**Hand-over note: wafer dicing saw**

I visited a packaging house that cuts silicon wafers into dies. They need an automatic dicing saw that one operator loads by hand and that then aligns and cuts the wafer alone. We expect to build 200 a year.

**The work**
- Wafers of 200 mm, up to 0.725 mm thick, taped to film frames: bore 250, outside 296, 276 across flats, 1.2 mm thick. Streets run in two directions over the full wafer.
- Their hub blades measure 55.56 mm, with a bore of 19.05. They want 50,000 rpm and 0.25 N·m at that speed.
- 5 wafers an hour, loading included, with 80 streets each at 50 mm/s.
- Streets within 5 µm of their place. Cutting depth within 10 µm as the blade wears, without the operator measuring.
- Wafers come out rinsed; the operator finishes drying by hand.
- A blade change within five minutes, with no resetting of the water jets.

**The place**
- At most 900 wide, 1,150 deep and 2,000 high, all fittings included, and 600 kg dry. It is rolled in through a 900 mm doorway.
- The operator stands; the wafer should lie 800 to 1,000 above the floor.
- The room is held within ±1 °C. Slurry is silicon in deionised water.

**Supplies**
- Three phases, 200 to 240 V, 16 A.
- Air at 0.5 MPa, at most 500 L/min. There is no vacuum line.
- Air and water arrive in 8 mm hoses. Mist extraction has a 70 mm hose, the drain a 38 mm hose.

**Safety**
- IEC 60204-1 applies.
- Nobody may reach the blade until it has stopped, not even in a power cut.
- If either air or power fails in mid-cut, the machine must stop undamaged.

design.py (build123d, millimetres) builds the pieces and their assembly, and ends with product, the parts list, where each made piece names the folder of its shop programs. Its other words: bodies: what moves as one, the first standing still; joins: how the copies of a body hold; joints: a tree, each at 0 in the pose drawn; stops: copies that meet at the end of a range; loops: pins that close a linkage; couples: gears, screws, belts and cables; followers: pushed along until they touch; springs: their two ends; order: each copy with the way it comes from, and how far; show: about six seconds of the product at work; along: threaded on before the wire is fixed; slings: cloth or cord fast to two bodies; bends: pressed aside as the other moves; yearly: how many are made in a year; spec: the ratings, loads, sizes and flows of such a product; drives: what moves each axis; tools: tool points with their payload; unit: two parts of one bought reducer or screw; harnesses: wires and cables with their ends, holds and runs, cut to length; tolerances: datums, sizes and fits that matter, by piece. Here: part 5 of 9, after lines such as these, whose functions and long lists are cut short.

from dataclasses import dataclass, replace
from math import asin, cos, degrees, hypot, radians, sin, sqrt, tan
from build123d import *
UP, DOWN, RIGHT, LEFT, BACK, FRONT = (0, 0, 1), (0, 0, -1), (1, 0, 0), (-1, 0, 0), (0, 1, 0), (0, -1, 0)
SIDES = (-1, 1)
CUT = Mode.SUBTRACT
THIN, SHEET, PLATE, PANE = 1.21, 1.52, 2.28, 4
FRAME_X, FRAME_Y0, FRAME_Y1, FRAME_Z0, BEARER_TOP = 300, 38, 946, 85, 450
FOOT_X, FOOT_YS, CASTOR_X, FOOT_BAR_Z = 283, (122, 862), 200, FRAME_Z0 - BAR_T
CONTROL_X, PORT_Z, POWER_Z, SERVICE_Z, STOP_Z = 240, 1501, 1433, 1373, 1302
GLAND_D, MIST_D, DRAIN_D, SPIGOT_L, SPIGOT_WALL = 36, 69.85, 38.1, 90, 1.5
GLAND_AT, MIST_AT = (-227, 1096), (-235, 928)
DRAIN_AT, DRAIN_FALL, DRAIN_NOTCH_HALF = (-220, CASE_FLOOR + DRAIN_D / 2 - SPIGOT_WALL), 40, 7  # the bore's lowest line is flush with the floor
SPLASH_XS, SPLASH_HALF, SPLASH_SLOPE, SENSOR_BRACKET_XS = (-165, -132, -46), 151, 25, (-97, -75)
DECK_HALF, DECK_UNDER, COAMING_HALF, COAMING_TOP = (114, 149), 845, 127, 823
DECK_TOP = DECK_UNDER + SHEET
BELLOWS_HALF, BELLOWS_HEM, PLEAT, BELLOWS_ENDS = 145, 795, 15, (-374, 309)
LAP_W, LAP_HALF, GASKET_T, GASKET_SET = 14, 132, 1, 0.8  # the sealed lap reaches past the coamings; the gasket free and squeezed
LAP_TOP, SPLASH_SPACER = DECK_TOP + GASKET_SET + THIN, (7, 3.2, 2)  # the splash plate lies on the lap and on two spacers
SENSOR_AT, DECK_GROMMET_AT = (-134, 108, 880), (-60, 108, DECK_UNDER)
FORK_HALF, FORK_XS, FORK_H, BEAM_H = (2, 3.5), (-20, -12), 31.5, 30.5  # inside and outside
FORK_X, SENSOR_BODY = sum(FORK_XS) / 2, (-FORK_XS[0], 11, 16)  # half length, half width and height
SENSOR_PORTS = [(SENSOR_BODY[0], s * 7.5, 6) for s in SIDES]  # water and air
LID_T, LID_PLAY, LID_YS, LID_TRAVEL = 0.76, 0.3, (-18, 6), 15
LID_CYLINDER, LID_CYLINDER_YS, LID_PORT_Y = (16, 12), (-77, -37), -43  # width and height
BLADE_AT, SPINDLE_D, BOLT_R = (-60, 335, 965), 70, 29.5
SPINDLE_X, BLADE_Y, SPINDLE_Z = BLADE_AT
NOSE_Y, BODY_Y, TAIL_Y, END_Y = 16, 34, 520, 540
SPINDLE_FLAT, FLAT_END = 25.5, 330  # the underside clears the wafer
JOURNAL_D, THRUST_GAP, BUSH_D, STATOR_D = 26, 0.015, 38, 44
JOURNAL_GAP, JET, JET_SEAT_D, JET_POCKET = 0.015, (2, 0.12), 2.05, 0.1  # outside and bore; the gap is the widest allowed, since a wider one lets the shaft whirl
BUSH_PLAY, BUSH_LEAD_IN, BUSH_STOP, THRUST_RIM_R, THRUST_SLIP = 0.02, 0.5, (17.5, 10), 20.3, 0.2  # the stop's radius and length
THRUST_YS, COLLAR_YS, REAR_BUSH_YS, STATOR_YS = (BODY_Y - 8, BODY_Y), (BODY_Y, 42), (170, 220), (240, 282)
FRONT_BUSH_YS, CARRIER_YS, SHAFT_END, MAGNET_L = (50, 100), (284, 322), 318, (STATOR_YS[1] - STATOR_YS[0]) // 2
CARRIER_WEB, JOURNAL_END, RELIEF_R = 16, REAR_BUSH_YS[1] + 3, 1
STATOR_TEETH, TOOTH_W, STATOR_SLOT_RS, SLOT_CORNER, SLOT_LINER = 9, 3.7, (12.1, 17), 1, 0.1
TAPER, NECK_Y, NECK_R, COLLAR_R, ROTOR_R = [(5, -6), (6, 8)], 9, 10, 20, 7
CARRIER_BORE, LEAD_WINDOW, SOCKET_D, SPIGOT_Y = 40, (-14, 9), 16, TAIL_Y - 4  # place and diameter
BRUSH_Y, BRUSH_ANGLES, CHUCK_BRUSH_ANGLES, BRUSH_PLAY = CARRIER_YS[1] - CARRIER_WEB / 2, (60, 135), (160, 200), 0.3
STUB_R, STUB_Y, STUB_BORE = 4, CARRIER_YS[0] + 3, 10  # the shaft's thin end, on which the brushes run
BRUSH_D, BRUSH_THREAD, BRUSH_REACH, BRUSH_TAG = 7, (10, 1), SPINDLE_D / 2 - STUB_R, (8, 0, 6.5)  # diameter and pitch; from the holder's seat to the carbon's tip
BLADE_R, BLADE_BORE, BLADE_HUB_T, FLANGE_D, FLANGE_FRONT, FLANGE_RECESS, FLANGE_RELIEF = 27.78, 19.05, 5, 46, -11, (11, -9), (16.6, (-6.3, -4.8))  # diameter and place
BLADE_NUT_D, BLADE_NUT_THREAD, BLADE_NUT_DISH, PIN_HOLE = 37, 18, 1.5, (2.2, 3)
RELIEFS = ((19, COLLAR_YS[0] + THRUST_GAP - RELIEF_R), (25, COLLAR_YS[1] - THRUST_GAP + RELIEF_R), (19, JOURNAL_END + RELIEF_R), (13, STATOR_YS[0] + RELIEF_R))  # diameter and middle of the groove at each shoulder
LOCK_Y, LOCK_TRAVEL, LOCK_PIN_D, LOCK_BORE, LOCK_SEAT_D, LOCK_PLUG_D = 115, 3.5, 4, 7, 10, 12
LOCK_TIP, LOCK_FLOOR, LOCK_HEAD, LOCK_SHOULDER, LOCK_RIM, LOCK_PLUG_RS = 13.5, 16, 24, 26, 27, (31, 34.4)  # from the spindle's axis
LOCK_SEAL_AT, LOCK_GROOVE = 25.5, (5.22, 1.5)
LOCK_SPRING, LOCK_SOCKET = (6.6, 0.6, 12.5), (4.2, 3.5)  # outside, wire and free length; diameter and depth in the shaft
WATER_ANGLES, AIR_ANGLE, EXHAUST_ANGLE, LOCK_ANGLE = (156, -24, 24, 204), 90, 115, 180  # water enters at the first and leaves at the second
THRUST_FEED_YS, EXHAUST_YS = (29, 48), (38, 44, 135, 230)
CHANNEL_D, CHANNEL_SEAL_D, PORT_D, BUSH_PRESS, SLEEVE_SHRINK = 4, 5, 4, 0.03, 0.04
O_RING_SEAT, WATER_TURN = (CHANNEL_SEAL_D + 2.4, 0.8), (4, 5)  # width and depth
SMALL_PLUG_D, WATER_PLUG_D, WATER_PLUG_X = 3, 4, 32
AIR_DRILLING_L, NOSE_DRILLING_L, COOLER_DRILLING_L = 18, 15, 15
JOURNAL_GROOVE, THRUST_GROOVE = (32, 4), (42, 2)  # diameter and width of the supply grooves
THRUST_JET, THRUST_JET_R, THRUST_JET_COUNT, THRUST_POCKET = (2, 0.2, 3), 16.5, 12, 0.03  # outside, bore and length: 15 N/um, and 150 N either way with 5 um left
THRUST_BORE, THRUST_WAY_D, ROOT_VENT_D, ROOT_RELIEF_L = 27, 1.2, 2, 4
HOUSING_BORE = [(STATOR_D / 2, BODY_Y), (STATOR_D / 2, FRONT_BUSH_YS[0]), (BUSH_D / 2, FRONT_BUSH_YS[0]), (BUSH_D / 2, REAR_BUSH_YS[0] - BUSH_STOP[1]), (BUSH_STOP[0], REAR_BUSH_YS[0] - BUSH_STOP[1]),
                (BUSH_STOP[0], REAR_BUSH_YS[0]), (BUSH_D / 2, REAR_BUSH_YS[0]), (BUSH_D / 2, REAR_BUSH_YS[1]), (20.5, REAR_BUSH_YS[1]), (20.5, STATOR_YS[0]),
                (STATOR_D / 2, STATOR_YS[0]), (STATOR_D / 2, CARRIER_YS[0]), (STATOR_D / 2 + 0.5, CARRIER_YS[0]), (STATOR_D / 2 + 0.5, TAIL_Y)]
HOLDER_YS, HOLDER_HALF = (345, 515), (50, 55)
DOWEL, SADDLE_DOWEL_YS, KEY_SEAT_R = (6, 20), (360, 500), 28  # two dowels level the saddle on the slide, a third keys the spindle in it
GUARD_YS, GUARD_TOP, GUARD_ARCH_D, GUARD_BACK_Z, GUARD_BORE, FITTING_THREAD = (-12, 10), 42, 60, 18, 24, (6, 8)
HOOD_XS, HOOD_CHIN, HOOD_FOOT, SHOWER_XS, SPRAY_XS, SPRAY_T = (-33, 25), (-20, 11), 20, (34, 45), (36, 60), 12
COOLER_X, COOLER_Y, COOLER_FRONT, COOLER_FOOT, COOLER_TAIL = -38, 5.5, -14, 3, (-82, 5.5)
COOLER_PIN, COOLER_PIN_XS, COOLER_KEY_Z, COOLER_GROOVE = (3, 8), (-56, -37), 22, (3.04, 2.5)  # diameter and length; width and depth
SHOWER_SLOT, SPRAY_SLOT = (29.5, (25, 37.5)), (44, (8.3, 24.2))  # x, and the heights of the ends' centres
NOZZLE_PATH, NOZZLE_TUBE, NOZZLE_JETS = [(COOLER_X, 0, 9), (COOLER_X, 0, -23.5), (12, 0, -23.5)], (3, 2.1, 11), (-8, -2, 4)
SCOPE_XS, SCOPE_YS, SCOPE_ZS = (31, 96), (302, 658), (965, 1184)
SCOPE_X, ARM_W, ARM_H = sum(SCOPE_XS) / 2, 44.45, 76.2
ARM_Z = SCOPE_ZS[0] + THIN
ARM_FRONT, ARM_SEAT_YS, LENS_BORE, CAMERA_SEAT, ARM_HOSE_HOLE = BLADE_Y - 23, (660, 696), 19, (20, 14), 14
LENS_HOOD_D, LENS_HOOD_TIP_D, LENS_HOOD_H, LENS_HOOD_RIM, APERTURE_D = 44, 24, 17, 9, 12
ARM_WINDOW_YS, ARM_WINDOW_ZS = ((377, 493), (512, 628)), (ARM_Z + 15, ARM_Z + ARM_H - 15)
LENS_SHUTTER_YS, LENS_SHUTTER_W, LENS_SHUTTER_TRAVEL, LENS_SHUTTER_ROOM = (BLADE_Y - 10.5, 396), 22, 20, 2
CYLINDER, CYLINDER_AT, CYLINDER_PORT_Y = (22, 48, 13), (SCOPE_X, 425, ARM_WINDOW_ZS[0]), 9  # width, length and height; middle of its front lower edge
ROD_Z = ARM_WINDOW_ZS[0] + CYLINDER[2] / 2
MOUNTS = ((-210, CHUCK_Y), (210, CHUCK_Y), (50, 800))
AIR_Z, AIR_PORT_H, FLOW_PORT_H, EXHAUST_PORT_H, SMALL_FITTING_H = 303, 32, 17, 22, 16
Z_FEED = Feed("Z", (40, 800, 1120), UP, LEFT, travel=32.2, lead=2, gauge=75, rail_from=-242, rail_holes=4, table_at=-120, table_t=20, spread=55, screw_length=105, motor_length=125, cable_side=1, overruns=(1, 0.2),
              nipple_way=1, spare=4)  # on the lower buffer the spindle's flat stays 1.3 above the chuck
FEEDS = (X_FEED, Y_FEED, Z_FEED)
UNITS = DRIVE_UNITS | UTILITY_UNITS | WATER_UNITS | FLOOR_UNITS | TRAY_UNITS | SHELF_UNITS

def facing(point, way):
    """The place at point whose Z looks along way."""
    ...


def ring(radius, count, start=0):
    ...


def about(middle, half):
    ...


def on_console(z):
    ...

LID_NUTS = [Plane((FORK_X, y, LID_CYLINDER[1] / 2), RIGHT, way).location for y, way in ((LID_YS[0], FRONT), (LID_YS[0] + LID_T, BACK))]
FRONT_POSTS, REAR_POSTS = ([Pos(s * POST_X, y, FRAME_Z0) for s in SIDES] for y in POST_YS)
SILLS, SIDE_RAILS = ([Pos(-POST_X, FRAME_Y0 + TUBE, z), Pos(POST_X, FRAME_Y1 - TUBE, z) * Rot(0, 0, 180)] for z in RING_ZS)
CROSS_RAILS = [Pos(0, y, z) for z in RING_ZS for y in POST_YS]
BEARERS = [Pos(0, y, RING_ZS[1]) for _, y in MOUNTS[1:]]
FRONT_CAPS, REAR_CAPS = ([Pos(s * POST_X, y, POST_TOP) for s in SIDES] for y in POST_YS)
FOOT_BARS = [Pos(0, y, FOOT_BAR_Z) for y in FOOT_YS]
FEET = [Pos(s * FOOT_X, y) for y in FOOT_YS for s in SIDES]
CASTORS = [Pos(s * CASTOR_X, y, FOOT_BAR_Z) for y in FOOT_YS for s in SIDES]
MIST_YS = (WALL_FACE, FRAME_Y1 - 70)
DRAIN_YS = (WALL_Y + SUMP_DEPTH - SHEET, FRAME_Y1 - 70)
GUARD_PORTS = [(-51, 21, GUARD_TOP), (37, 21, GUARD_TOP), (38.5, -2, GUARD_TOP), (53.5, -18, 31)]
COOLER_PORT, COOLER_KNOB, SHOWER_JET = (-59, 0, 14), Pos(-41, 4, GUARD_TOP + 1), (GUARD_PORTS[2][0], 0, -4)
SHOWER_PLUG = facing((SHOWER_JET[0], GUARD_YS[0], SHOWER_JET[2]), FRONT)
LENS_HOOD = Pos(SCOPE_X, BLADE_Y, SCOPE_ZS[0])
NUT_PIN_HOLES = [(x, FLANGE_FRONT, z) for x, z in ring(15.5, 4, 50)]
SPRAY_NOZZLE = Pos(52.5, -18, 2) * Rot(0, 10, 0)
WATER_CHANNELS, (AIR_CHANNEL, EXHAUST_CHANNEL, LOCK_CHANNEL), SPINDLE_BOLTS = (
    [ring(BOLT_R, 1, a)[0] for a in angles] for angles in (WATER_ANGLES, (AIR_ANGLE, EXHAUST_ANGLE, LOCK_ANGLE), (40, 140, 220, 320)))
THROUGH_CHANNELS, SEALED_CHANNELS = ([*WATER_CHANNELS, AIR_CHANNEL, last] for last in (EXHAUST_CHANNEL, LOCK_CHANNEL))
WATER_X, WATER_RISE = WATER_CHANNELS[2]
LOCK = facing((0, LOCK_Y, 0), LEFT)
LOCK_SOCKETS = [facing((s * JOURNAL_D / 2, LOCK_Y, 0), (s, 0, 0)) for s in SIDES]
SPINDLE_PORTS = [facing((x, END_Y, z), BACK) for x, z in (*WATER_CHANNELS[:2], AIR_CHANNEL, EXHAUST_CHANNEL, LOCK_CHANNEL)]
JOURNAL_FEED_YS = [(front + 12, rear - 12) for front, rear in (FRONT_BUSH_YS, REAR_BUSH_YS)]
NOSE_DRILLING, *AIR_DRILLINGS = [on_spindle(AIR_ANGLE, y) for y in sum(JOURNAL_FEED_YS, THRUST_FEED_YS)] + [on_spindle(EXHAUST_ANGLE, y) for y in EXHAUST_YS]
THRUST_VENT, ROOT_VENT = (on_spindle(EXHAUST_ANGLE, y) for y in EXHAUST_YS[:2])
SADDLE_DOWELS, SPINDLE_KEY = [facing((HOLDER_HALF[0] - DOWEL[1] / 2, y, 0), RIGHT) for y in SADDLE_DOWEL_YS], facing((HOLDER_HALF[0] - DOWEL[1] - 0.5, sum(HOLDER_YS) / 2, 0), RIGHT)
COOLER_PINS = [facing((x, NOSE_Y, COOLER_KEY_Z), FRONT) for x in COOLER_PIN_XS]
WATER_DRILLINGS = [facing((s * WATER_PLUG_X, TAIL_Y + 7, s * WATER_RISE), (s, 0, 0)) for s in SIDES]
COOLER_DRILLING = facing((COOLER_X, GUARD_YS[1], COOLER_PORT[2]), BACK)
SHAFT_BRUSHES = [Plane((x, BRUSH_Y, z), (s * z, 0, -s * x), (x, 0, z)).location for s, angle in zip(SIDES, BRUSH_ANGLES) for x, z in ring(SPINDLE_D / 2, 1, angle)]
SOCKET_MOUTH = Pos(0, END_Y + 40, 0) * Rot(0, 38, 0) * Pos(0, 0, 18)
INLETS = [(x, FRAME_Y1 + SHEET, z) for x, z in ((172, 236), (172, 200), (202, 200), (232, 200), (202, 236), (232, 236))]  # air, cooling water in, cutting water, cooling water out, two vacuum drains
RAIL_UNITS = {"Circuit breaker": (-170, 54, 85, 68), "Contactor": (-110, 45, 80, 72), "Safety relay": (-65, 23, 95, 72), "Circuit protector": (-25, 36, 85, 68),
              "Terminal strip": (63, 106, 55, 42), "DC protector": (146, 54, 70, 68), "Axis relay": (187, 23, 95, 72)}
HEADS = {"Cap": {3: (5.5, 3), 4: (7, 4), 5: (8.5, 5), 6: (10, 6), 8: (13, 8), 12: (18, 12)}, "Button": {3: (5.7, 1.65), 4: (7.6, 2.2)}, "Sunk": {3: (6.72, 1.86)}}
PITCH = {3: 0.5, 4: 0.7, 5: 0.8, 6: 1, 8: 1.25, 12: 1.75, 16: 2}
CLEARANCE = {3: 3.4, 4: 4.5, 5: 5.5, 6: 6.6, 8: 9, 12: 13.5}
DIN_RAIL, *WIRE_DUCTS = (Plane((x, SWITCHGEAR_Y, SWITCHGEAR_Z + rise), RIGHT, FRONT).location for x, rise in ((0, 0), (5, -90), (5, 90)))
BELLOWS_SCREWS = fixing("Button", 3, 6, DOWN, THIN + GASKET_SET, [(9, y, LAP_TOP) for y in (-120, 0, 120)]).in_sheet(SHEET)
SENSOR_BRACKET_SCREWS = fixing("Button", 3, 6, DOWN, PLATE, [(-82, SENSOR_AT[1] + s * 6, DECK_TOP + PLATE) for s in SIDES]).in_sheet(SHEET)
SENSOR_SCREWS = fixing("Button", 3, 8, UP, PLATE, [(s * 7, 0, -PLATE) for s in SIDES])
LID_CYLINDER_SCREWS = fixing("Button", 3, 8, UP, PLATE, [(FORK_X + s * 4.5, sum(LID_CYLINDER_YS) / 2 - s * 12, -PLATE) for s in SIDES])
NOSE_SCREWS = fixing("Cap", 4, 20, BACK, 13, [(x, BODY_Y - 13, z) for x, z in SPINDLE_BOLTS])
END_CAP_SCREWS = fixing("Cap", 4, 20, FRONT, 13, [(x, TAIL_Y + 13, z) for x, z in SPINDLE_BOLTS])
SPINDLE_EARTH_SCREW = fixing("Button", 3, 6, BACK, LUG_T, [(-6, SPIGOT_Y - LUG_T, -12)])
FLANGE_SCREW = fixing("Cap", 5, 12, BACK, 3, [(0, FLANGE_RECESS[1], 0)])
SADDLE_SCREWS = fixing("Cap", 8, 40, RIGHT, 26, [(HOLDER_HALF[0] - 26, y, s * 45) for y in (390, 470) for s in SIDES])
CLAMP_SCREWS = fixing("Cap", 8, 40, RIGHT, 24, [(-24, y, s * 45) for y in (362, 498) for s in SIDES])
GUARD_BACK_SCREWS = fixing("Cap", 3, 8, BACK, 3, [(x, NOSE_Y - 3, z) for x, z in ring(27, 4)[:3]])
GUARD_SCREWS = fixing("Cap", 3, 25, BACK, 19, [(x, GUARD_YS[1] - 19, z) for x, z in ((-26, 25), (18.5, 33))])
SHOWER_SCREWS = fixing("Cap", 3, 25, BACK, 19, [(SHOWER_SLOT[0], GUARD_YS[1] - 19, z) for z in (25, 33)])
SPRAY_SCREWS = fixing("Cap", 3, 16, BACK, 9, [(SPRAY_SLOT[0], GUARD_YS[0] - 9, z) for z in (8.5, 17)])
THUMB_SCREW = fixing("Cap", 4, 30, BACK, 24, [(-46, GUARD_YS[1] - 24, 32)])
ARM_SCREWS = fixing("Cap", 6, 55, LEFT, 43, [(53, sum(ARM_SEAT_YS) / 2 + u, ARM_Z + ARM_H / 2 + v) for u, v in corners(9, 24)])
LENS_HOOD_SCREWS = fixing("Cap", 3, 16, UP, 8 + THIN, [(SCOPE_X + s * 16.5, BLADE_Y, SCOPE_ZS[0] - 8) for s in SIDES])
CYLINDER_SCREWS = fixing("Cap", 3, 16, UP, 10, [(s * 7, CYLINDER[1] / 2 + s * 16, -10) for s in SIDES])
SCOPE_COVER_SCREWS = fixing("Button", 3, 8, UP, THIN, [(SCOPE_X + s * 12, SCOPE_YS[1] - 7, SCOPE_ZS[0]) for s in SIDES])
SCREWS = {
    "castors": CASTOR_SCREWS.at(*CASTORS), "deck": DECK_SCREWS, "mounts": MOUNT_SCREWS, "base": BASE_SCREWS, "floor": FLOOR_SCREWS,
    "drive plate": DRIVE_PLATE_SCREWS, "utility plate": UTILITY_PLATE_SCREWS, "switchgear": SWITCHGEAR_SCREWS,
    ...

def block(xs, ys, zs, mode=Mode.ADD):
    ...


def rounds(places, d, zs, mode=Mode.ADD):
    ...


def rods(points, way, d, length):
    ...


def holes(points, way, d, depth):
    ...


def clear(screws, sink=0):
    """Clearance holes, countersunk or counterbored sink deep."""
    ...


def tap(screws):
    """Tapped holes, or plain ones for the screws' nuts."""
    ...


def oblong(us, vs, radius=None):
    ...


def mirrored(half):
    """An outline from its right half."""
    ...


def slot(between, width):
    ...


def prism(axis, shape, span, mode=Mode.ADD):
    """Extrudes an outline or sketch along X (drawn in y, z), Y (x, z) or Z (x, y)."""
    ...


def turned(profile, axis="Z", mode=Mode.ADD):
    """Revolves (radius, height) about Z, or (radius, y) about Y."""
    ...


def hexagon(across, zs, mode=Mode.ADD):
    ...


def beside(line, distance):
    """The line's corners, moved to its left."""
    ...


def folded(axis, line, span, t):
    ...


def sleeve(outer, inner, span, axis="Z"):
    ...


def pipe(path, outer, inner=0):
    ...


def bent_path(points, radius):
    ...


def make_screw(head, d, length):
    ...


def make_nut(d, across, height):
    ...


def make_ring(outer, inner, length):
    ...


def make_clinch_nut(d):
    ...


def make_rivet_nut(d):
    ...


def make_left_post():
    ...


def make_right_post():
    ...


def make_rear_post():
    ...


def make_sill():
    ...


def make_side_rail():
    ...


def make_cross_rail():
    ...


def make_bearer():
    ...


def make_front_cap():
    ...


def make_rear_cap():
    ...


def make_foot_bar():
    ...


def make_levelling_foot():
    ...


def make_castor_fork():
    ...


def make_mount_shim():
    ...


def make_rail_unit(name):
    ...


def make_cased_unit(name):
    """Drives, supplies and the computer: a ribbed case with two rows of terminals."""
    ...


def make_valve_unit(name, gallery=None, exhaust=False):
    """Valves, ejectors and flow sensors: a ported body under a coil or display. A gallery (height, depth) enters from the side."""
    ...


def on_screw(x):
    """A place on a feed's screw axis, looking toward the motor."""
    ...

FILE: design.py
def make_sensor_bracket():
    (x, y, z), (web, toe), reach = SENSOR_AT, SENSOR_BRACKET_XS, LID_CYLINDER[0] / 2 + 1
    (left, right), front = about(x + FORK_X, reach), y + LID_CYLINDER_YS[0]
    with BuildPart() as p:
        folded("Y", [(left, z - PLATE), (web, z - PLATE), (web, DECK_TOP), (toe, DECK_TOP)], about(y, 12), PLATE)
        prism("Z", [(left, front, 3), (right, front, 3), (right + reach, y), (left, y)], (z - PLATE, z))  # carries the lid's cylinder
        clear(SENSOR_BRACKET_SCREWS)
        for screws in (SENSOR_SCREWS, LID_CYLINDER_SCREWS):
            clear(screws.at(Pos(SENSOR_AT)))
    return p.part


def make_height_sensor():
    """The fork passes between the cooling nozzles; its beam lies 0.5 above the chuck's top. Two jets in the slot's floor rinse the windows and blow them dry."""
    (inner, outer), (half_l, half_w, height) = FORK_HALF, SENSOR_BODY
    with BuildPart() as p:
        block(about(0, half_l), about(0, half_w), (0, height))
        prism("X", mirrored([(half_w, height), (outer, height + 4), (outer, FORK_H), (inner, FORK_H), (inner, height + 3)]), FORK_XS)
        holes(SENSOR_PORTS, LEFT, 4, 10)
        holes([(x, 0, height) for x in about(FORK_X, 1.5)], UP, 0.6, 3)
        tap(SENSOR_SCREWS)
    return p.part


def make_sensor_lid():
    """Shuts the fork's slot, top and ends, while the blade cuts; it slides forward for a measurement."""
    (left, right), top, foot, (front, back) = about(FORK_X, (FORK_XS[1] - FORK_XS[0]) / 2 + LID_T + LID_PLAY), FORK_H + LID_PLAY + LID_T, SENSOR_BODY[2] + 0.5, LID_YS
    with BuildPart() as p:
        folded("Y", [(right, foot), (right, top), (left, top), (left, foot)], (front + 5, back), LID_T)
        folded("X", [(front + 5, top), (front, top), (front, 1)], (left + 2 * LID_T, right - 2 * LID_T), LID_T)
        rounds(LID_NUTS[:1], CLEARANCE[3], (-LID_T, 0), CUT)
    return p.part


def make_lid_cylinder():
    (width, height), (rear, mouth) = LID_CYLINDER, LID_CYLINDER_YS
    port = (FORK_X + width / 2, LID_PORT_Y, height / 2)
    with BuildPart() as p:
        prism("Y", oblong(about(FORK_X, width / 2), (0, height), 1), LID_CYLINDER_YS)
        rods([port], RIGHT, 8, 6)
        holes([port], RIGHT, 4, 6)
        holes([(FORK_X, mouth, height / 2)], FRONT, 3.1, mouth - rear - 5)
        tap(LID_CYLINDER_SCREWS)
    return p.part


def make_bellows_frame():
    with BuildPart() as p:
        block((-THIN, 0), about(0, BELLOWS_HALF), (BELLOWS_HEM, DECK_UNDER))
        block((-THIN, 0), about(0, BELLOWS_HALF - PLEAT), (BELLOWS_HEM, DECK_UNDER - PLEAT), CUT)
        folded("Y", [(LAP_W, LAP_TOP), (-THIN, LAP_TOP), (-THIN, DECK_UNDER - 5)], about(0, LAP_HALF), THIN)
        clear(BELLOWS_SCREWS)
    return p.part


def make_bellows_gasket():
    with BuildPart() as p:
        block((2 * SHEET, LAP_W), about(0, LAP_HALF), (DECK_TOP, DECK_TOP + GASKET_T))
        clear(BELLOWS_SCREWS)
    return p.part


def make_bellows(span, folds):
    """Coated fabric, pleated over the top and down both sides."""
    step = (span[1] - span[0]) / sum(folds) / 2
    cloth = 0.3 * hypot(1, PLEAT / step)
    outer = [(0, cloth)]
    for fold in folds:
        outer += [(outer[-1][0] + fold * step, PLEAT), (outer[-1][0] + 2 * fold * step, cloth)]
    zigzag = outer + [(x, rise - cloth) for x, rise in outer[::-1]]
    stations = ((-1, BELLOWS_HEM, 0), (-1, DECK_UNDER - PLEAT, 1), (1, DECK_UNDER - PLEAT, 1), (1, BELLOWS_HEM, 0))
    with BuildPart() as p:
        loft([Face(Wire.make_polygon([(x, s * (BELLOWS_HALF - PLEAT + rise), z + mitre * rise) for x, rise in zigzag])) for s, z, mitre in stations], ruled=True)
    return p.part


# Air spindle, about the blade's centre

def spindle_flat():
    block(about(0, SPINDLE_D), (0, FLAT_END), (-SPINDLE_D, -SPINDLE_FLAT), CUT)


def drillings(places, plug, depth):
    """Cross holes whose mouths are tapped for plugs."""
    rounds(places, plug - PITCH[plug], (-depth, plug), CUT)
    rounds(places, plug, (-plug - 1, plug), CUT)


def make_spindle_saddle():
    with BuildPart() as p:
        block((0, HOLDER_HALF[0]), HOLDER_YS, about(0, HOLDER_HALF[1]))
        holes([(0, 0, 0)], BACK, SPINDLE_D, END_Y)
        clear(SADDLE_SCREWS, sink=HOLDER_HALF[0])
        tap(CLAMP_SCREWS)
        rounds([*SADDLE_DOWELS, SPINDLE_KEY], DOWEL[0], about(0, DOWEL[1] + 1), CUT)
    return p.part


def make_spindle_clamp():
    u, v = HOLDER_HALF
    half = [(-1, v), (-24, v), (-24, 37), (-36, 37), (-36, 24), (4 - u, 24)]
    with BuildPart() as p:
        prism("Y", [(x, s * z) for s in SIDES for x, z in half[::s]], HOLDER_YS)
        holes([(0, 0, 0)], BACK, SPINDLE_D, END_Y)
        clear(CLAMP_SCREWS)
    return p.part


def make_spindle_housing():
    r = SPINDLE_D / 2
    with BuildPart() as p:
        turned([*HOUSING_BORE, (r, TAIL_Y), (r, BODY_Y)], "Y")
        holes([(x, BODY_Y, z) for x, z in THROUGH_CHANNELS], BACK, CHANNEL_D, TAIL_Y - BODY_Y)
        holes([(LOCK_CHANNEL[0], TAIL_Y, 0)], FRONT, CHANNEL_D, TAIL_Y - LOCK_Y)
        for d, floor in ((LOCK_SEAT_D, 0), (LOCK_PLUG_D - 1, LOCK_SHOULDER), (LOCK_PLUG_D, BOLT_R)):
            rounds([LOCK], d, (floor, r), CUT)
        drillings(AIR_DRILLINGS, SMALL_PLUG_D, AIR_DRILLING_L)
        rounds(SHAFT_BRUSHES, BRUSH_THREAD[0], (-BRUSH_REACH, 1), CUT)
        holes([(KEY_SEAT_R, SPINDLE_KEY.position.Y, 0)], RIGHT, DOWEL[0], r)
        spindle_flat()
        tap(NOSE_SCREWS)
        tap(END_CAP_SCREWS)
    return p.part


def make_spindle_nose():
    """Seats on the housing, steel on steel, so that its screws put no load on the thrust bearing."""
    r, floor = SPINDLE_D / 2, THRUST_YS[0] - THRUST_SLIP
    with BuildPart() as p:
        turned([(NECK_R + 0.2, NOSE_Y), (r - 1.5, NOSE_Y), (r, NOSE_Y + 1.5), (r, BODY_Y), (STATOR_D / 2, BODY_Y), (STATOR_D / 2, floor), (NECK_R + 0.2, floor)], "Y")
        for s in SIDES:
            for width, depth in (WATER_TURN, O_RING_SEAT):  # turns the cooling water back
                prism("Y", Pos(s * WATER_X, 0) * slot(2 * WATER_RISE, width), (BODY_Y - depth, BODY_Y), CUT)
        for d, depth in ((3, 7), O_RING_SEAT):
            holes([(0, BODY_Y, BOLT_R)], FRONT, d, depth)
        drillings([NOSE_DRILLING], SMALL_PLUG_D, NOSE_DRILLING_L)
        spindle_flat()
        clear(NOSE_SCREWS, sink=6)
        tap(GUARD_BACK_SCREWS)
    return p.part


def make_spindle_end_cap():
    with BuildPart() as p:
        turned([(SOCKET_D / 2, SPIGOT_Y), (STATOR_D / 2 + 0.45, SPIGOT_Y), (STATOR_D / 2 + 0.45, TAIL_Y), (SPINDLE_D / 2, TAIL_Y), (SPINDLE_D / 2, END_Y), (SOCKET_D / 2, END_Y)], "Y")
        for d, depth in ((PORT_D, 10), O_RING_SEAT):
            holes([(x, TAIL_Y, z) for x, z in SEALED_CHANNELS], BACK, d, depth)
        rounds(SPINDLE_PORTS, PORT_D, (TAIL_Y - END_Y, 0), CUT)
        rounds(SPINDLE_PORTS, 6, (-8, 0), CUT)
        drillings(WATER_DRILLINGS, WATER_PLUG_D, WATER_PLUG_X + WATER_X - 0.5)
        clear(END_CAP_SCREWS, sink=8)
        tap(SPINDLE_EARTH_SCREW)
    return p.part


def make_spindle_socket():
    with BuildPart() as p:
        turned([(0, SPIGOT_Y), (SOCKET_D / 2, SPIGOT_Y), (SOCKET_D / 2, END_Y), (12, END_Y), (12, END_Y + 5), (10, END_Y + 5), (10, END_Y + 51, 2), (0, END_Y + 51)], "Y")
        rounds([SOCKET_MOUTH], 17, (-18, 0))
    return p.part


def make_lock_sleeve():
    """The cylinder of the shaft lock, which holds the spindle for a blade change."""
    r = LOCK_SEAT_D / 2
    seat = (LOCK_SEAT_D + BUSH_PRESS) / 2
    with BuildPart() as p:
        turned([(LOCK_PIN_D / 2, LOCK_TIP), (r - 0.2, LOCK_TIP), (r - 0.2, BUSH_D / 2), (seat, BUSH_D / 2 + 1), (seat, LOCK_SHOULDER), (r + 0.45, LOCK_SHOULDER), (r + 0.45, LOCK_RIM),
                (LOCK_BORE / 2, LOCK_RIM), (LOCK_BORE / 2, LOCK_FLOOR), (LOCK_PIN_D / 2, LOCK_FLOOR)])
        holes([(0, 0, LOCK_FLOOR + 1)], RIGHT, 1.2, r)  # vents the spring's room
    return p.part


def make_lock_piston():
    pin, head, collar = LOCK_PIN_D / 2 - 0.03, LOCK_BORE / 2 - 0.05, LOCK_FLOOR + LOCK_TRAVEL
    with BuildPart() as p:
        turned([(0, LOCK_TIP), (pin - 0.4, LOCK_TIP), (pin, LOCK_TIP + 0.6), (pin, collar), (2.6, collar), (2.6, LOCK_HEAD), (head, LOCK_HEAD), (head, LOCK_PLUG_RS[0]), (0, LOCK_PLUG_RS[0])])
        turned(oblong((LOCK_GROOVE[0] / 2, LOCK_BORE), about(LOCK_SEAL_AT, LOCK_GROOVE[1] / 2)), mode=CUT)
    return p.part


def make_lock_spring():
    outside, wire, _ = LOCK_SPRING
    with BuildPart() as p:
        sleeve(outside, outside - 2 * wire, (0, LOCK_HEAD - LOCK_FLOOR))
    return p.part


def make_lock_plug():
    low, high = LOCK_PLUG_RS
    with BuildPart() as p:
        rods([(0, 0, low)], UP, LOCK_PLUG_D, high - low)
        hexagon(5, (high - 2, high), CUT)
        block(about(0, LOCK_PLUG_D), about(0, 1), about(low, 0.4), CUT)  # lets the air onto the piston
    return p.part


def make_small_fitting():
    with BuildPart() as p:
        hexagon(8, (0, 5))
        turned([(0, -5), (3, -5), (3, 0), (3.9, 0), (3.9, SMALL_FITTING_H - 3), (3, SMALL_FITTING_H - 3), (3, SMALL_FITTING_H - 1), (4, SMALL_FITTING_H - 1), (4, SMALL_FITTING_H), (0, SMALL_FITTING_H)])
        holes([(0, 0, -5)], UP, 2.5, 9)
        holes([(0, 0, 4)], UP, 4, SMALL_FITTING_H)
    return p.part


def make_silencer():
    with BuildPart() as p:
        hexagon(8, (0, 3))
        turned([(0, -5), (3, -5), (3, 3), (3.8, 3), (3, 13), (0, 13)])
        holes([(0, 0, -5)], UP, 3.5, 16)
    return p.part

def journal_orifices(y):
    return [facing((0, y, 0), (x, 0, z)) for x, z in ring(1, 6)]


def thrust_ways(y):
    return [facing((x, y, z), (x, 0, z)) for x, z in ring(THRUST_JET_R, THRUST_JET_COUNT, EXHAUST_ANGLE + 180 / THRUST_JET_COUNT)]


def thrust_orifices(y, face):
    return [facing((way.position.X, face, way.position.Z), (0, face - y, 0)) for way in thrust_ways(y)]


def air_feeds(ys):
    """A supply groove and a row of seats for jets near each end of a journal bearing."""
    d, width = JOURNAL_GROOVE
    for y in ys:
        turned(oblong((d / 2, BUSH_D), about(y, width / 2)), "Y", CUT)
        rounds(journal_orifices(y), JET_SEAT_D, (10, BUSH_D / 2), CUT)


def thrust_feeds(y, face):
    """A shallow supply groove, and a drilling from it to each jet's seat: the bronze behind the face stays solid."""
    d, width = THRUST_GROOVE
    turned(oblong((d / 2, STATOR_D), about(y, width / 2)), "Y", CUT)
    rounds(thrust_orifices(y, face), JET_SEAT_D, (-abs(face - y) - width / 2, 0), CUT)
    rounds(thrust_ways(y), THRUST_WAY_D, (0, STATOR_D / 2 - THRUST_JET_R), CUT)


def make_thrust_jet():
    """Bonded in from the thrust face, a shallow pocket below it."""
    d, bore, length = THRUST_JET
    with BuildPart() as p:
        turned([(bore / 2, 0), (d / 2, 0), (d / 2, -length), (0.5, -length), (0.5, -0.5), (bore / 2, -0.5)])
    return p.part


def make_air_jet():
    """Its head sits on the supply groove's floor; its tip leaves a shallow pocket in the bore."""
    (d, bore), tip, seat = JET, JOURNAL_D / 2 + JET_POCKET, JOURNAL_GROOVE[0] / 2
    with BuildPart() as p:
        turned([(bore / 2, tip), (d / 2, tip), (d / 2, seat), (1.5, seat), (1.5, seat + 0.5), (0.5, seat + 0.5), (0.5, tip + 0.5), (bore / 2, tip + 0.5)])
    return p.part


def make_front_air_bearing():
    """Both journals slide into the housing and are bonded there on one ground mandrel, so that their bores keep their size and their line."""
    face, (front, rear), r = COLLAR_YS[1], FRONT_BUSH_YS, (BUSH_D - BUSH_PLAY) / 2
    with BuildPart() as p:
        turned([(JOURNAL_D / 2, face), (STATOR_D / 2 - 0.01, face), (STATOR_D / 2 - 0.01, front), (r, front), (r, rear - BUSH_LEAD_IN), (r - BUSH_LEAD_IN, rear), (JOURNAL_D / 2, rear)], "Y")
        air_feeds(JOURNAL_FEED_YS[0])
        thrust_feeds(THRUST_FEED_YS[1], face)
        holes([(0, face, 0)], BACK, THRUST_BORE, ROOT_RELIEF_L)  # gathers the spent air of thrust face and journal for the vent
        rounds([ROOT_VENT], ROOT_VENT_D, (-SPINDLE_D / 2, 0), CUT)
    return p.part


def make_rear_air_bearing():
    (front, rear), r = REAR_BUSH_YS, (BUSH_D - BUSH_PLAY) / 2
    with BuildPart() as p:
        turned([(JOURNAL_D / 2, front), (r - BUSH_LEAD_IN, front), (r, front + BUSH_LEAD_IN), (r, rear), (JOURNAL_D / 2, rear)], "Y")
        air_feeds(JOURNAL_FEED_YS[1])
    return p.part


def make_thrust_air_bearing():
    """Its rim centres the nose in the housing and seats on the other thrust face: the rim's height and the collar alone make the axial gap.

    It is pressed into the nose a little proud. Screwing the nose home slides it back to its place, clear of the recess's floor.
    """
    (front, face), rear, seat, pilot = THRUST_YS, COLLAR_YS[1], (STATOR_D + BUSH_PRESS) / 2, (STATOR_D - BUSH_PLAY) / 2
    with BuildPart() as p:
        turned([(THRUST_BORE / 2, front), (seat, front), (seat, face - 1), (pilot, face - 0.5), (pilot, rear), (THRUST_RIM_R, rear), (THRUST_RIM_R, face), (THRUST_BORE / 2, face)], "Y")
        thrust_feeds(THRUST_FEED_YS[0], BODY_Y)
        rounds([THRUST_VENT], PORT_D, (-AIR_DRILLING_L, 0), CUT)
    return p.part


def make_spindle_shaft():
    r, (front, rear) = JOURNAL_D / 2 - JOURNAL_GAP, COLLAR_YS
    with BuildPart() as p:
        turned([(0, TAPER[0][1]), *TAPER, (TAPER[1][0], NECK_Y), (NECK_R, NECK_Y), (NECK_R, front + THRUST_GAP), (COLLAR_R, front + THRUST_GAP), (COLLAR_R, rear - THRUST_GAP), (r, rear - THRUST_GAP),
                (r, JOURNAL_END), (NECK_R, JOURNAL_END), (NECK_R, STATOR_YS[0]), (ROTOR_R, STATOR_YS[0]), (ROTOR_R, CARRIER_YS[0]), (STUB_R, STUB_Y), (STUB_R, SHAFT_END), (0, SHAFT_END)], "Y")
        for d, y in RELIEFS:
            revolve(Pos(d / 2 + 2 * RELIEF_R, y) * Rot(0, 0, 90) * slot(2 * RELIEF_R, 2 * RELIEF_R), Axis.Y, mode=CUT)
        rounds(LOCK_SOCKETS, LOCK_SOCKET[0], (-LOCK_SOCKET[1], 0), CUT)
        tap(FLANGE_SCREW)
    return p.part


def make_rotor_magnet():
    with BuildPart() as p:
        sleeve(2 * NECK_R + SLEEVE_SHRINK, 2 * ROTOR_R + 0.06, (0, MAGNET_L), "Y")
    return p.part


def make_rotor_sleeve():
    """Shrunk on, it keeps the magnets in compression at full speed."""
    with BuildPart() as p:
        sleeve(2 * NECK_R + 2, 2 * NECK_R, STATOR_YS, "Y")
    return p.part


def stator_slots(liner=0):
    """Wide and shallow, between teeth with parallel sides, so that the yoke is deep enough for two poles."""
    inner, outer = STATOR_SLOT_RS
    with BuildSketch(mode=Mode.PRIVATE) as slots:
        Circle(outer - liner)
        RegularPolygon(inner + liner, STATOR_TEETH, major_radius=False, rotation=180 / STATOR_TEETH, mode=CUT)
        with PolarLocations(inner, STATOR_TEETH, 180 / STATOR_TEETH):
            Rectangle(outer, TOOTH_W + 2 * liner, mode=CUT)
        fillet(slots.vertices(), SLOT_CORNER - liner)
    return slots.sketch


def make_stator_core():
    with BuildPart() as p:
        sleeve(STATOR_D - 0.04, 23, STATOR_YS, "Y")
        prism("Y", stator_slots(), STATOR_YS, CUT)
        with BuildSketch(mode=Mode.PRIVATE) as mouths, PolarLocations(12, STATOR_TEETH):
            Rectangle(3, 1.4)
        prism("Y", mouths.sketch, STATOR_YS, CUT)
    return p.part


def make_stator_winding():
    with BuildPart() as p:
        prism("Y", stator_slots(SLOT_LINER), STATOR_YS)
        for ys in ((STATOR_YS[0] - 11, STATOR_YS[0]), (STATOR_YS[1], STATOR_YS[1] + 11)):
            sleeve(39, 23.6, ys, "Y")
    return p.part


def make_brush_carrier():
    """Steadies the two brush holders, which pin it in place; its window keeps the winding's leads off the shaft."""
    r, (front, rear), (rise, window_d), bore = STATOR_D / 2 + 0.48, CARRIER_YS, LEAD_WINDOW, STUB_BORE / 2
    with BuildPart() as p:
        turned([(CARRIER_BORE / 2, front), (r, front), (r, rear), (bore, rear), (bore, rear - CARRIER_WEB), (CARRIER_BORE / 2, rear - CARRIER_WEB)], "Y")
        holes([(0, rear, rise)], FRONT, window_d, CARRIER_WEB)
        rounds(SHAFT_BRUSHES, BRUSH_D + BRUSH_PLAY, (-BRUSH_REACH - 1, 0), CUT)
    return p.part


def make_brush_holder():
    """An insulating cartridge. Carbon and spring come out under its slotted cap, and the wire stays on its tag."""
    r, nose, tip, (tag, _, tag_z) = BRUSH_THREAD[0] / 2, BRUSH_D / 2, -BRUSH_REACH, BRUSH_TAG
    with BuildPart() as p:
        turned([(0, tip), (2, tip), (2, tip + 2), (nose, tip + 2), (nose, -9), (r, -9), (r, 9), (6, 9), (6, 15, 1), (0, 15)])
        hexagon(12, (0, 4))
        block((0, tag), about(0, 1.5), about(tag_z, 0.4))
        block(about(0, 6), about(0, 0.6), (13, 15), CUT)
    return p.part


def make_blade_flange():
    r, seat, thread, bore = FLANGE_D / 2, (BLADE_BORE - 0.01) / 2, BLADE_NUT_THREAD / 2, CLEARANCE[FLANGE_SCREW.d] / 2
    ((tip_r, tip), (_, back)), (recess_d, recess), (relief_d, relief_ys) = TAPER, FLANGE_RECESS, FLANGE_RELIEF
    with BuildPart() as p:
        # blade spindle: seat for a hub blade's bore of 19.05
        turned([*TAPER, (14, back), (r, 1.5), (r, 0), (seat, 0), (seat, relief_ys[1]), (thread, relief_ys[1]), (thread, FLANGE_FRONT),
                (recess_d / 2, FLANGE_FRONT), (recess_d / 2, recess), (bore, recess), (bore, tip - 1), (tip_r, tip - 1)], "Y")
        turned(oblong((relief_d / 2, r), relief_ys), "Y", CUT)
    return p.part


def make_flange_screw():
    with BuildPart() as p:
        hexagon(8, (0, 3.5))
        rods([(0, 0, 0)], DOWN, FLANGE_SCREW.d, FLANGE_SCREW.length)
        hexagon(4, (1, 3.5), CUT)
    return p.part


def make_hub_blade():
    with BuildPart() as p:
        turned([(BLADE_BORE / 2, 0), (BLADE_R, 0), (BLADE_R, -0.1), (26.8, -0.1), (26.8, -0.5), (19, -BLADE_HUB_T), (BLADE_BORE / 2, -BLADE_HUB_T)], "Y")
    return p.part


def make_blade_nut():
    r, bore, dish = BLADE_NUT_D / 2, BLADE_NUT_THREAD / 2, FLANGE_FRONT + BLADE_NUT_DISH
    with BuildPart() as p:
        turned([(bore, -BLADE_HUB_T), (r, -BLADE_HUB_T), (r, FLANGE_FRONT + 0.5), (r - 0.5, FLANGE_FRONT), (bore + 3.5, FLANGE_FRONT), (bore + 2.5, dish), (bore, dish)], "Y")
        holes(NUT_PIN_HOLES, BACK, *PIN_HOLE)
    return p.part


# Blade guard, about the blade's centre

def screw_slot(x, zs, ys):
    """A block is set for height on two sunk screws of M3."""
    head_d, head_h = HEADS["Cap"][3]
    for width, span in ((CLEARANCE[3], ys), (head_d + 1, (ys[0], ys[0] + head_h))):
        prism("Y", Pos(x, sum(zs) / 2) * slot(zs[1] - zs[0], width), span, CUT)


def make_guard_back():
    ys, lug_half, lug_h = (GUARD_YS[1], NOSE_Y), 8, 18
    with BuildPart() as p:
        sleeve(SPINDLE_D, GUARD_BORE, ys, "Y")
        block((COOLER_PORT[0], SHOWER_XS[1]), ys, (GUARD_BACK_Z, GUARD_TOP))
        fillet(p.edges(Select.NEW).filter_by(Axis.Y), 3)
        for x, y, z in GUARD_PORTS[:2]:
            block(about(x, lug_half), (NOSE_Y, y + lug_half - 1), (z - lug_h, z))
        rounds(COOLER_PINS, COOLER_PIN[0], (0, COOLER_PIN[1]), CUT)
        holes(GUARD_PORTS[:2], DOWN, *FITTING_THREAD)
        holes(GUARD_PORTS[:2], DOWN, 2, lug_h)  # rinse jets
        spindle_flat()
        clear(GUARD_BACK_SCREWS, sink=3)
        for screws in (GUARD_SCREWS, SHOWER_SCREWS, THUMB_SCREW):
            tap(screws)
    return p.part


def make_guard_hood():
    (left, right), dowel_x, dowel_zs = HOOD_XS, 21.5, (26.5, 39)
    with BuildPart() as p:
        prism("Y", [(left, HOOD_CHIN[1]), HOOD_CHIN, (HOOD_CHIN[0], HOOD_FOOT), (right, HOOD_FOOT), (right, GUARD_TOP), (left, GUARD_TOP)], GUARD_YS)
        rounds([facing((0, 0, 0), BACK)], GUARD_ARCH_D, GUARD_YS, CUT)
        holes([(dowel_x, GUARD_YS[0], z) for z in dowel_zs], BACK, 3, 4)
        clear(GUARD_SCREWS, sink=3)
    return p.part


def make_cooler_block():
    """Feeds the two nozzles beside the blade, and comes off by its thumb screw for a blade change. Its groove slides onto two pins, which keep the nozzles level."""
    left, right, top = COOLER_PORT[0], HOOD_XS[0] - 0.5, COOLER_KNOB.position.Z
    section = [(COOLER_TAIL[0], COOLER_FOOT), (right, COOLER_FOOT), (right, top, 1.5), (left, top, 1.5), (left, COOLER_TAIL[1], 3), COOLER_TAIL]  # round inside corner
    with BuildPart() as p:
        prism("Y", section, (COOLER_FRONT, GUARD_YS[1]))
        holes([COOLER_PORT], RIGHT, 10, 9)
        holes([COOLER_PORT], RIGHT, PORT_D, right - left - 2)
        holes([(COOLER_X, s * COOLER_Y, COOLER_FOOT) for s in SIDES], UP, NOZZLE_TUBE[0] + 0.1, COOLER_PORT[2] + PORT_D / 2 - COOLER_FOOT)
        drillings([COOLER_DRILLING], SMALL_PLUG_D, COOLER_DRILLING_L)
        rounds([COOLER_KNOB], 3, (-6, 0), CUT)
        block((left, right), (GUARD_YS[1] - COOLER_GROOVE[1], GUARD_YS[1]), about(COOLER_KEY_Z, COOLER_GROOVE[0] / 2), CUT)
        clear(THUMB_SCREW)
    return p.part


def make_cooler_knob():
    with BuildPart() as p:
        turned([(0, -4), (1.5, -4), (1.5, 0), (2.5, 0), (2.5, 2), (4.5, 2), (4.5, 11, 1), (0, 11)])
    return p.part


def cooler_nozzle(side):
    """An L of tube beside the blade, with three jets toward it."""
    pipe(bent_path(NOZZLE_PATH, NOZZLE_TUBE[2]), *NOZZLE_TUBE[:2])
    holes([(x, *NOZZLE_PATH[-1][1:]) for x in NOZZLE_JETS], (0, -side, 0), 0.8, 2)


def make_front_nozzle():
    with BuildPart() as p:
        cooler_nozzle(-1)
    return p.part


def make_rear_nozzle():
    with BuildPart() as p:
        cooler_nozzle(1)
    return p.part


def make_thumb_screw():
    with BuildPart() as p:
        turned([(0, -THUMB_SCREW.length), (2, -THUMB_SCREW.length), (2, 0), (7, 0), (7, 5.4), (6.4, 6), (0, 6)])
        with Locations((0, 0, 6)):
            Box(14, 1.4, 4, rotation=(0, 0, 35), mode=CUT)
    return p.part


def make_shower_block():
    left, (leg, right), seat, seat_zs, foot = HOOD_XS[1], SHOWER_XS, 49, (3, 22), SHOWER_JET[2] - 5
    heel = 2 * SHOWER_JET[0] - leg
    with BuildPart() as p:
        prism("Y", [(left, HOOD_FOOT), (left, GUARD_TOP), (right, GUARD_TOP), (right, seat_zs[1] + seat - right, 3), (seat, seat_zs[1]), (seat, seat_zs[0]), (heel, seat_zs[0], 3),
                    (heel, foot, 4), (leg, foot, 4), (leg, HOOD_FOOT, 3)], GUARD_YS)
        holes([GUARD_PORTS[2]], DOWN, *FITTING_THREAD)
        holes([GUARD_PORTS[2]], DOWN, PORT_D, GUARD_TOP - SHOWER_JET[2] + PORT_D / 2)
        holes([SHOWER_JET], LEFT, 1.5, 5)  # onto the blade's edge
        rounds([SHOWER_PLUG], 5, (-6, 0), CUT)
        rounds([SHOWER_PLUG], 3.5, (GUARD_YS[0] - SHOWER_JET[1] - PORT_D / 2, 0), CUT)
        screw_slot(*SHOWER_SLOT, GUARD_YS)
        tap(SPRAY_SCREWS)
    return p.part


def make_shower_plug():
    with BuildPart() as p:
        hexagon(8, (0, 3))
        rods([(0, 0, 0)], DOWN, 5, 3.5)
    return p.part


def make_spray_block():
    ys, zs = (GUARD_YS[0] - SPRAY_T, GUARD_YS[0]), (SPRAY_NOZZLE.position.Z, GUARD_PORTS[3][2])
    d, depth = FITTING_THREAD
    with BuildPart() as p:
        prism("Y", oblong(SPRAY_XS, zs, 2), ys)
        screw_slot(*SPRAY_SLOT, ys)
        holes([GUARD_PORTS[3]], DOWN, d, depth)
        holes([GUARD_PORTS[3]], DOWN, 3, zs[1] - zs[0] - d)
        rounds([SPRAY_NOZZLE], d, (-2, depth), CUT)
    return p.part


def make_spray_nozzle():
    with BuildPart() as p:
        turned([(0.5, -26), (2.5, -26), (2.5, -23), (4, -23), (4, -19), (3, -19), (3, 5), (1.5, 5), (1.5, -24), (0.5, -24)])
    return p.part


def make_push_in_fitting():
    with BuildPart() as p:
        hexagon(12, (0, 8))
        turned([(0, -5), (3, -5), (3, 0), (5.9, 0), (5.9, 20), (4.5, 20), (4.5, 22), (6.2, 22), (6.2, 23.5), (0, 23.5)])
        holes([(0, 0, -5)], UP, 3, 14)
        holes([(0, 0, 9)], UP, 6, 15)
    return p.part


def make_push_in_elbow():
    with BuildPart() as p:
        rods([(6, 0, 0)], LEFT, 10, 27)
        prism("X", ring(7.5, 6), (-12, -4))
        rods([(-21, 0, -6)], UP, 12, 28)
        rods([(-21, 0, 22)], UP, 13, 1.5)
        holes([(6, 0, 0)], LEFT, 4, 27)
        holes([(-21, 0, -3)], UP, 6, 27)
    return p.part


# Microscope

def scope_line(inset):
    (front, back), (low, high) = SCOPE_YS, SCOPE_ZS
    return beside([(back, high), (front + 18, high), (front + 18, 1158), (front, 1124), (front, low), (back, low)], inset)


def make_scope_hood():
    with BuildPart() as p:
        folded("X", scope_line(0)[:4] + [(SCOPE_YS[0], SCOPE_ZS[0])], SCOPE_XS, THIN)
    return p.part


def make_scope_cheek():
    back, top, step, brow, _, _ = scope_line(THIN)
    with BuildPart() as p:
        prism("X", [back, (*top, THIN), (*step, 2 * THIN), (*brow, THIN), (brow[0], SCOPE_ZS[0]), (back[0], SCOPE_ZS[0])], (0, THIN))
    return p.part


def make_scope_floor():
    with BuildPart() as p:
        block((SCOPE_XS[0] + THIN, SCOPE_XS[1] - THIN), (SCOPE_YS[0] + THIN, SCOPE_YS[1]), (SCOPE_ZS[0], ARM_Z))
        holes([(SCOPE_X, BLADE_Y, SCOPE_ZS[0])], UP, 19, THIN)
        clear(SCOPE_COVER_SCREWS)
        clear(LENS_HOOD_SCREWS)
    return p.part


def make_scope_spacer():
    with BuildPart() as p:
        block((SPINDLE_X + HOLDER_HALF[0] + Z_FEED.table_t, SCOPE_X - ARM_W / 2), ARM_SEAT_YS, (ARM_Z, ARM_Z + ARM_H))
        clear(ARM_SCREWS)
    return p.part


def make_scope_arm():
    """Carries the camera, whose purge air flows down the bore and out through the lens hood."""
    with BuildPart() as p:
        block(about(SCOPE_X, ARM_W / 2), (ARM_FRONT, ARM_SEAT_YS[1]), (ARM_Z, ARM_Z + ARM_H))
        for ys in ARM_WINDOW_YS:
            prism("X", oblong(ys, ARM_WINDOW_ZS, 12), about(SCOPE_X, ARM_W / 2), CUT)
        for front, top in ((LENS_SHUTTER_YS[0] - 5, ARM_Z + LENS_SHUTTER_ROOM), (LENS_SHUTTER_YS[1] - 7, ARM_WINDOW_ZS[0])):  # the shutter's track, and the way up for its tab
            prism("Z", oblong(about(SCOPE_X, LENS_SHUTTER_W / 2 + 0.25), (front, CYLINDER_AT[1] - 4), 4.5), (ARM_Z, top), CUT)
        holes([(SCOPE_X, CYLINDER_AT[1] + CYLINDER_PORT_Y, ARM_WINDOW_ZS[1])], UP, ARM_HOSE_HOLE, ARM_H)
        holes([(SCOPE_X, BLADE_Y, ARM_Z)], UP, LENS_BORE, ARM_H)
        holes([(SCOPE_X, BLADE_Y, ARM_Z + ARM_H)], DOWN, *CAMERA_SEAT)
        clear(ARM_SCREWS, sink=ARM_W)
        clear(SCREWS["cylinder"], sink=6)
        tap(SCOPE_COVER_SCREWS)
        tap(LENS_HOOD_SCREWS)
    return p.part


def make_lens_shutter():
    """Keeps the spray off the lens while the blade cuts."""
    (front, back), under = LENS_SHUTTER_YS, ARM_Z + 0.2
    with BuildPart() as p:
        folded("X", [(front, under), (back, under), (back, ROD_Z + 6)], about(SCOPE_X, LENS_SHUTTER_W / 2), SHEET)
        holes([(SCOPE_X, back, ROD_Z)], FRONT, CLEARANCE[3], SHEET)
    return p.part


def make_shutter_cylinder():
    width, length, height = CYLINDER
    with BuildPart() as p:
        prism("Y", oblong(about(0, width / 2), (0, height), 1), (0, length))
        rods([(0, CYLINDER_PORT_Y, height)], UP, 8, 6)
        holes([(0, CYLINDER_PORT_Y, height)], UP, 4, 6)
        holes([(0, 0, height / 2)], BACK, 3.1, length - 5)
        tap(CYLINDER_SCREWS)
    return p.part


def make_camera():
    with BuildPart() as p:
        turned([(0, -70), (8, -70), (8, -10), (10, -10), (10, 0), (13, 0), (13, 72), (0, 72)])
        block(about(0, 14.5), about(0, 14.5), (72, 102))
        rods([(0, 0, 30)], BACK, 14, 45)
        rods([(0, 0, 10)], BACK, 9, 28)
        holes([(0, 28, 10)], FRONT, 4, 20)
        holes([(0, 8.9, 10)], DOWN, 1.2, 20)
    return p.part


def make_lens_hood():
    r, floor = LENS_HOOD_D / 2, -LENS_HOOD_RIM - 1
    with BuildPart() as p:
        turned([(APERTURE_D / 2, -LENS_HOOD_H), (LENS_HOOD_TIP_D / 2, -LENS_HOOD_H), (r, -LENS_HOOD_RIM), (r, 0), (LENS_BORE / 2, 0), (LENS_BORE / 2, floor), (APERTURE_D / 2, floor)])
        clear(LENS_HOOD_SCREWS.seen_from(LENS_HOOD), sink=9)
    return p.part


def each(part, places):
    return [place * part for place in places]


def nuts(kind, d):
    places = [place * Pos(0, 0, -f.grip - f.wall) * Rot(180, 0, 0) for f in SCREWS.values() if (f.nut, f.d) == (kind, d) for place in f.places]
    return each(make_rivet_nut(d) if kind == "Rivet" else make_clinch_nut(d), places)


def screws(head, d, length):
    return each(make_screw(head, d, length), [place for f in SCREWS.values() if (f.head, f.d, f.length) == (head, d, length) for place in f.places])


def on_feeds(x):
    return [feed.place * on_screw(x) for feed in FEEDS]


def cased(name):
    return each(make_cased_unit(name), UNITS[name].places)


def valves(name, gallery=None):
    return each(make_valve_unit(name, gallery), UNITS[name].places)


def on_rail(name):
    return DIN_RAIL * Pos(RAIL_UNITS[name][0], 0) * make_rail_unit(name)


FEED_PLACES = [feed.place for feed in FEEDS]
TAILS = [feed.place * Pos(-feed.screw_length, 0) for feed in FEEDS[:2]]
KEYS = [on_console(POWER_Z), on_console(SERVICE_Z)]
DUCTS = ((MIST_AT, MIST_YS, 0), (DRAIN_AT, DRAIN_YS, DRAIN_FALL))
SPIGOTS = [[Plane((x, y, z - k * fall), RIGHT, BACK).location for k, y in enumerate(ys)] for (x, z), ys, fall in DUCTS]
HOSE_CLIPS = [[near * Pos(0, 0, SPIGOT_L - 20), far * Pos(0, 0, 6)] for near, far in SPIGOTS]
BULKHEADS = [facing(point, BACK) for point in INLETS]
BEHIND_SHEET = Pos(0, 0, -SHEET - 5)

if __name__ == "__main__":
    assembly = Compound(children=[
        FRONT_POSTS[0] * make_left_post(),  # Left post
        FRONT_POSTS[1] * make_right_post(),  # Right post
        *each(make_rear_post(), REAR_POSTS),  # Rear post
        *each(make_sill(), SILLS),  # Sill
        *each(make_side_rail(), SIDE_RAILS),  # Side rail
        *each(make_cross_rail(), CROSS_RAILS),  # Cross rail
        *each(make_bearer(), BEARERS),  # Bearer
        *each(make_front_cap(), FRONT_CAPS),  # Front cap
        *each(make_rear_cap(), REAR_CAPS),  # Rear cap
        *each(make_foot_bar(), FOOT_BARS),  # Foot bar
        *each(make_levelling_foot(), FEET),  # Levelling foot

        *each(make_nut(16, 24, 14.8), [foot * Pos(0, 0, FOOT_BAR_Z - 14.8) for foot in FEET]),  # Nut M16
        *each(make_castor_fork(), CASTORS),  # Castor fork
        *each(make_ring(50, 8.1, 24), [castor * facing((-12, 16, -42), RIGHT) for castor in CASTORS]),  # Castor wheel
        *each(make_mount_shim(), [Pos(x, y, BEARER_TOP) for x, y in MOUNTS]),  # Mount shim
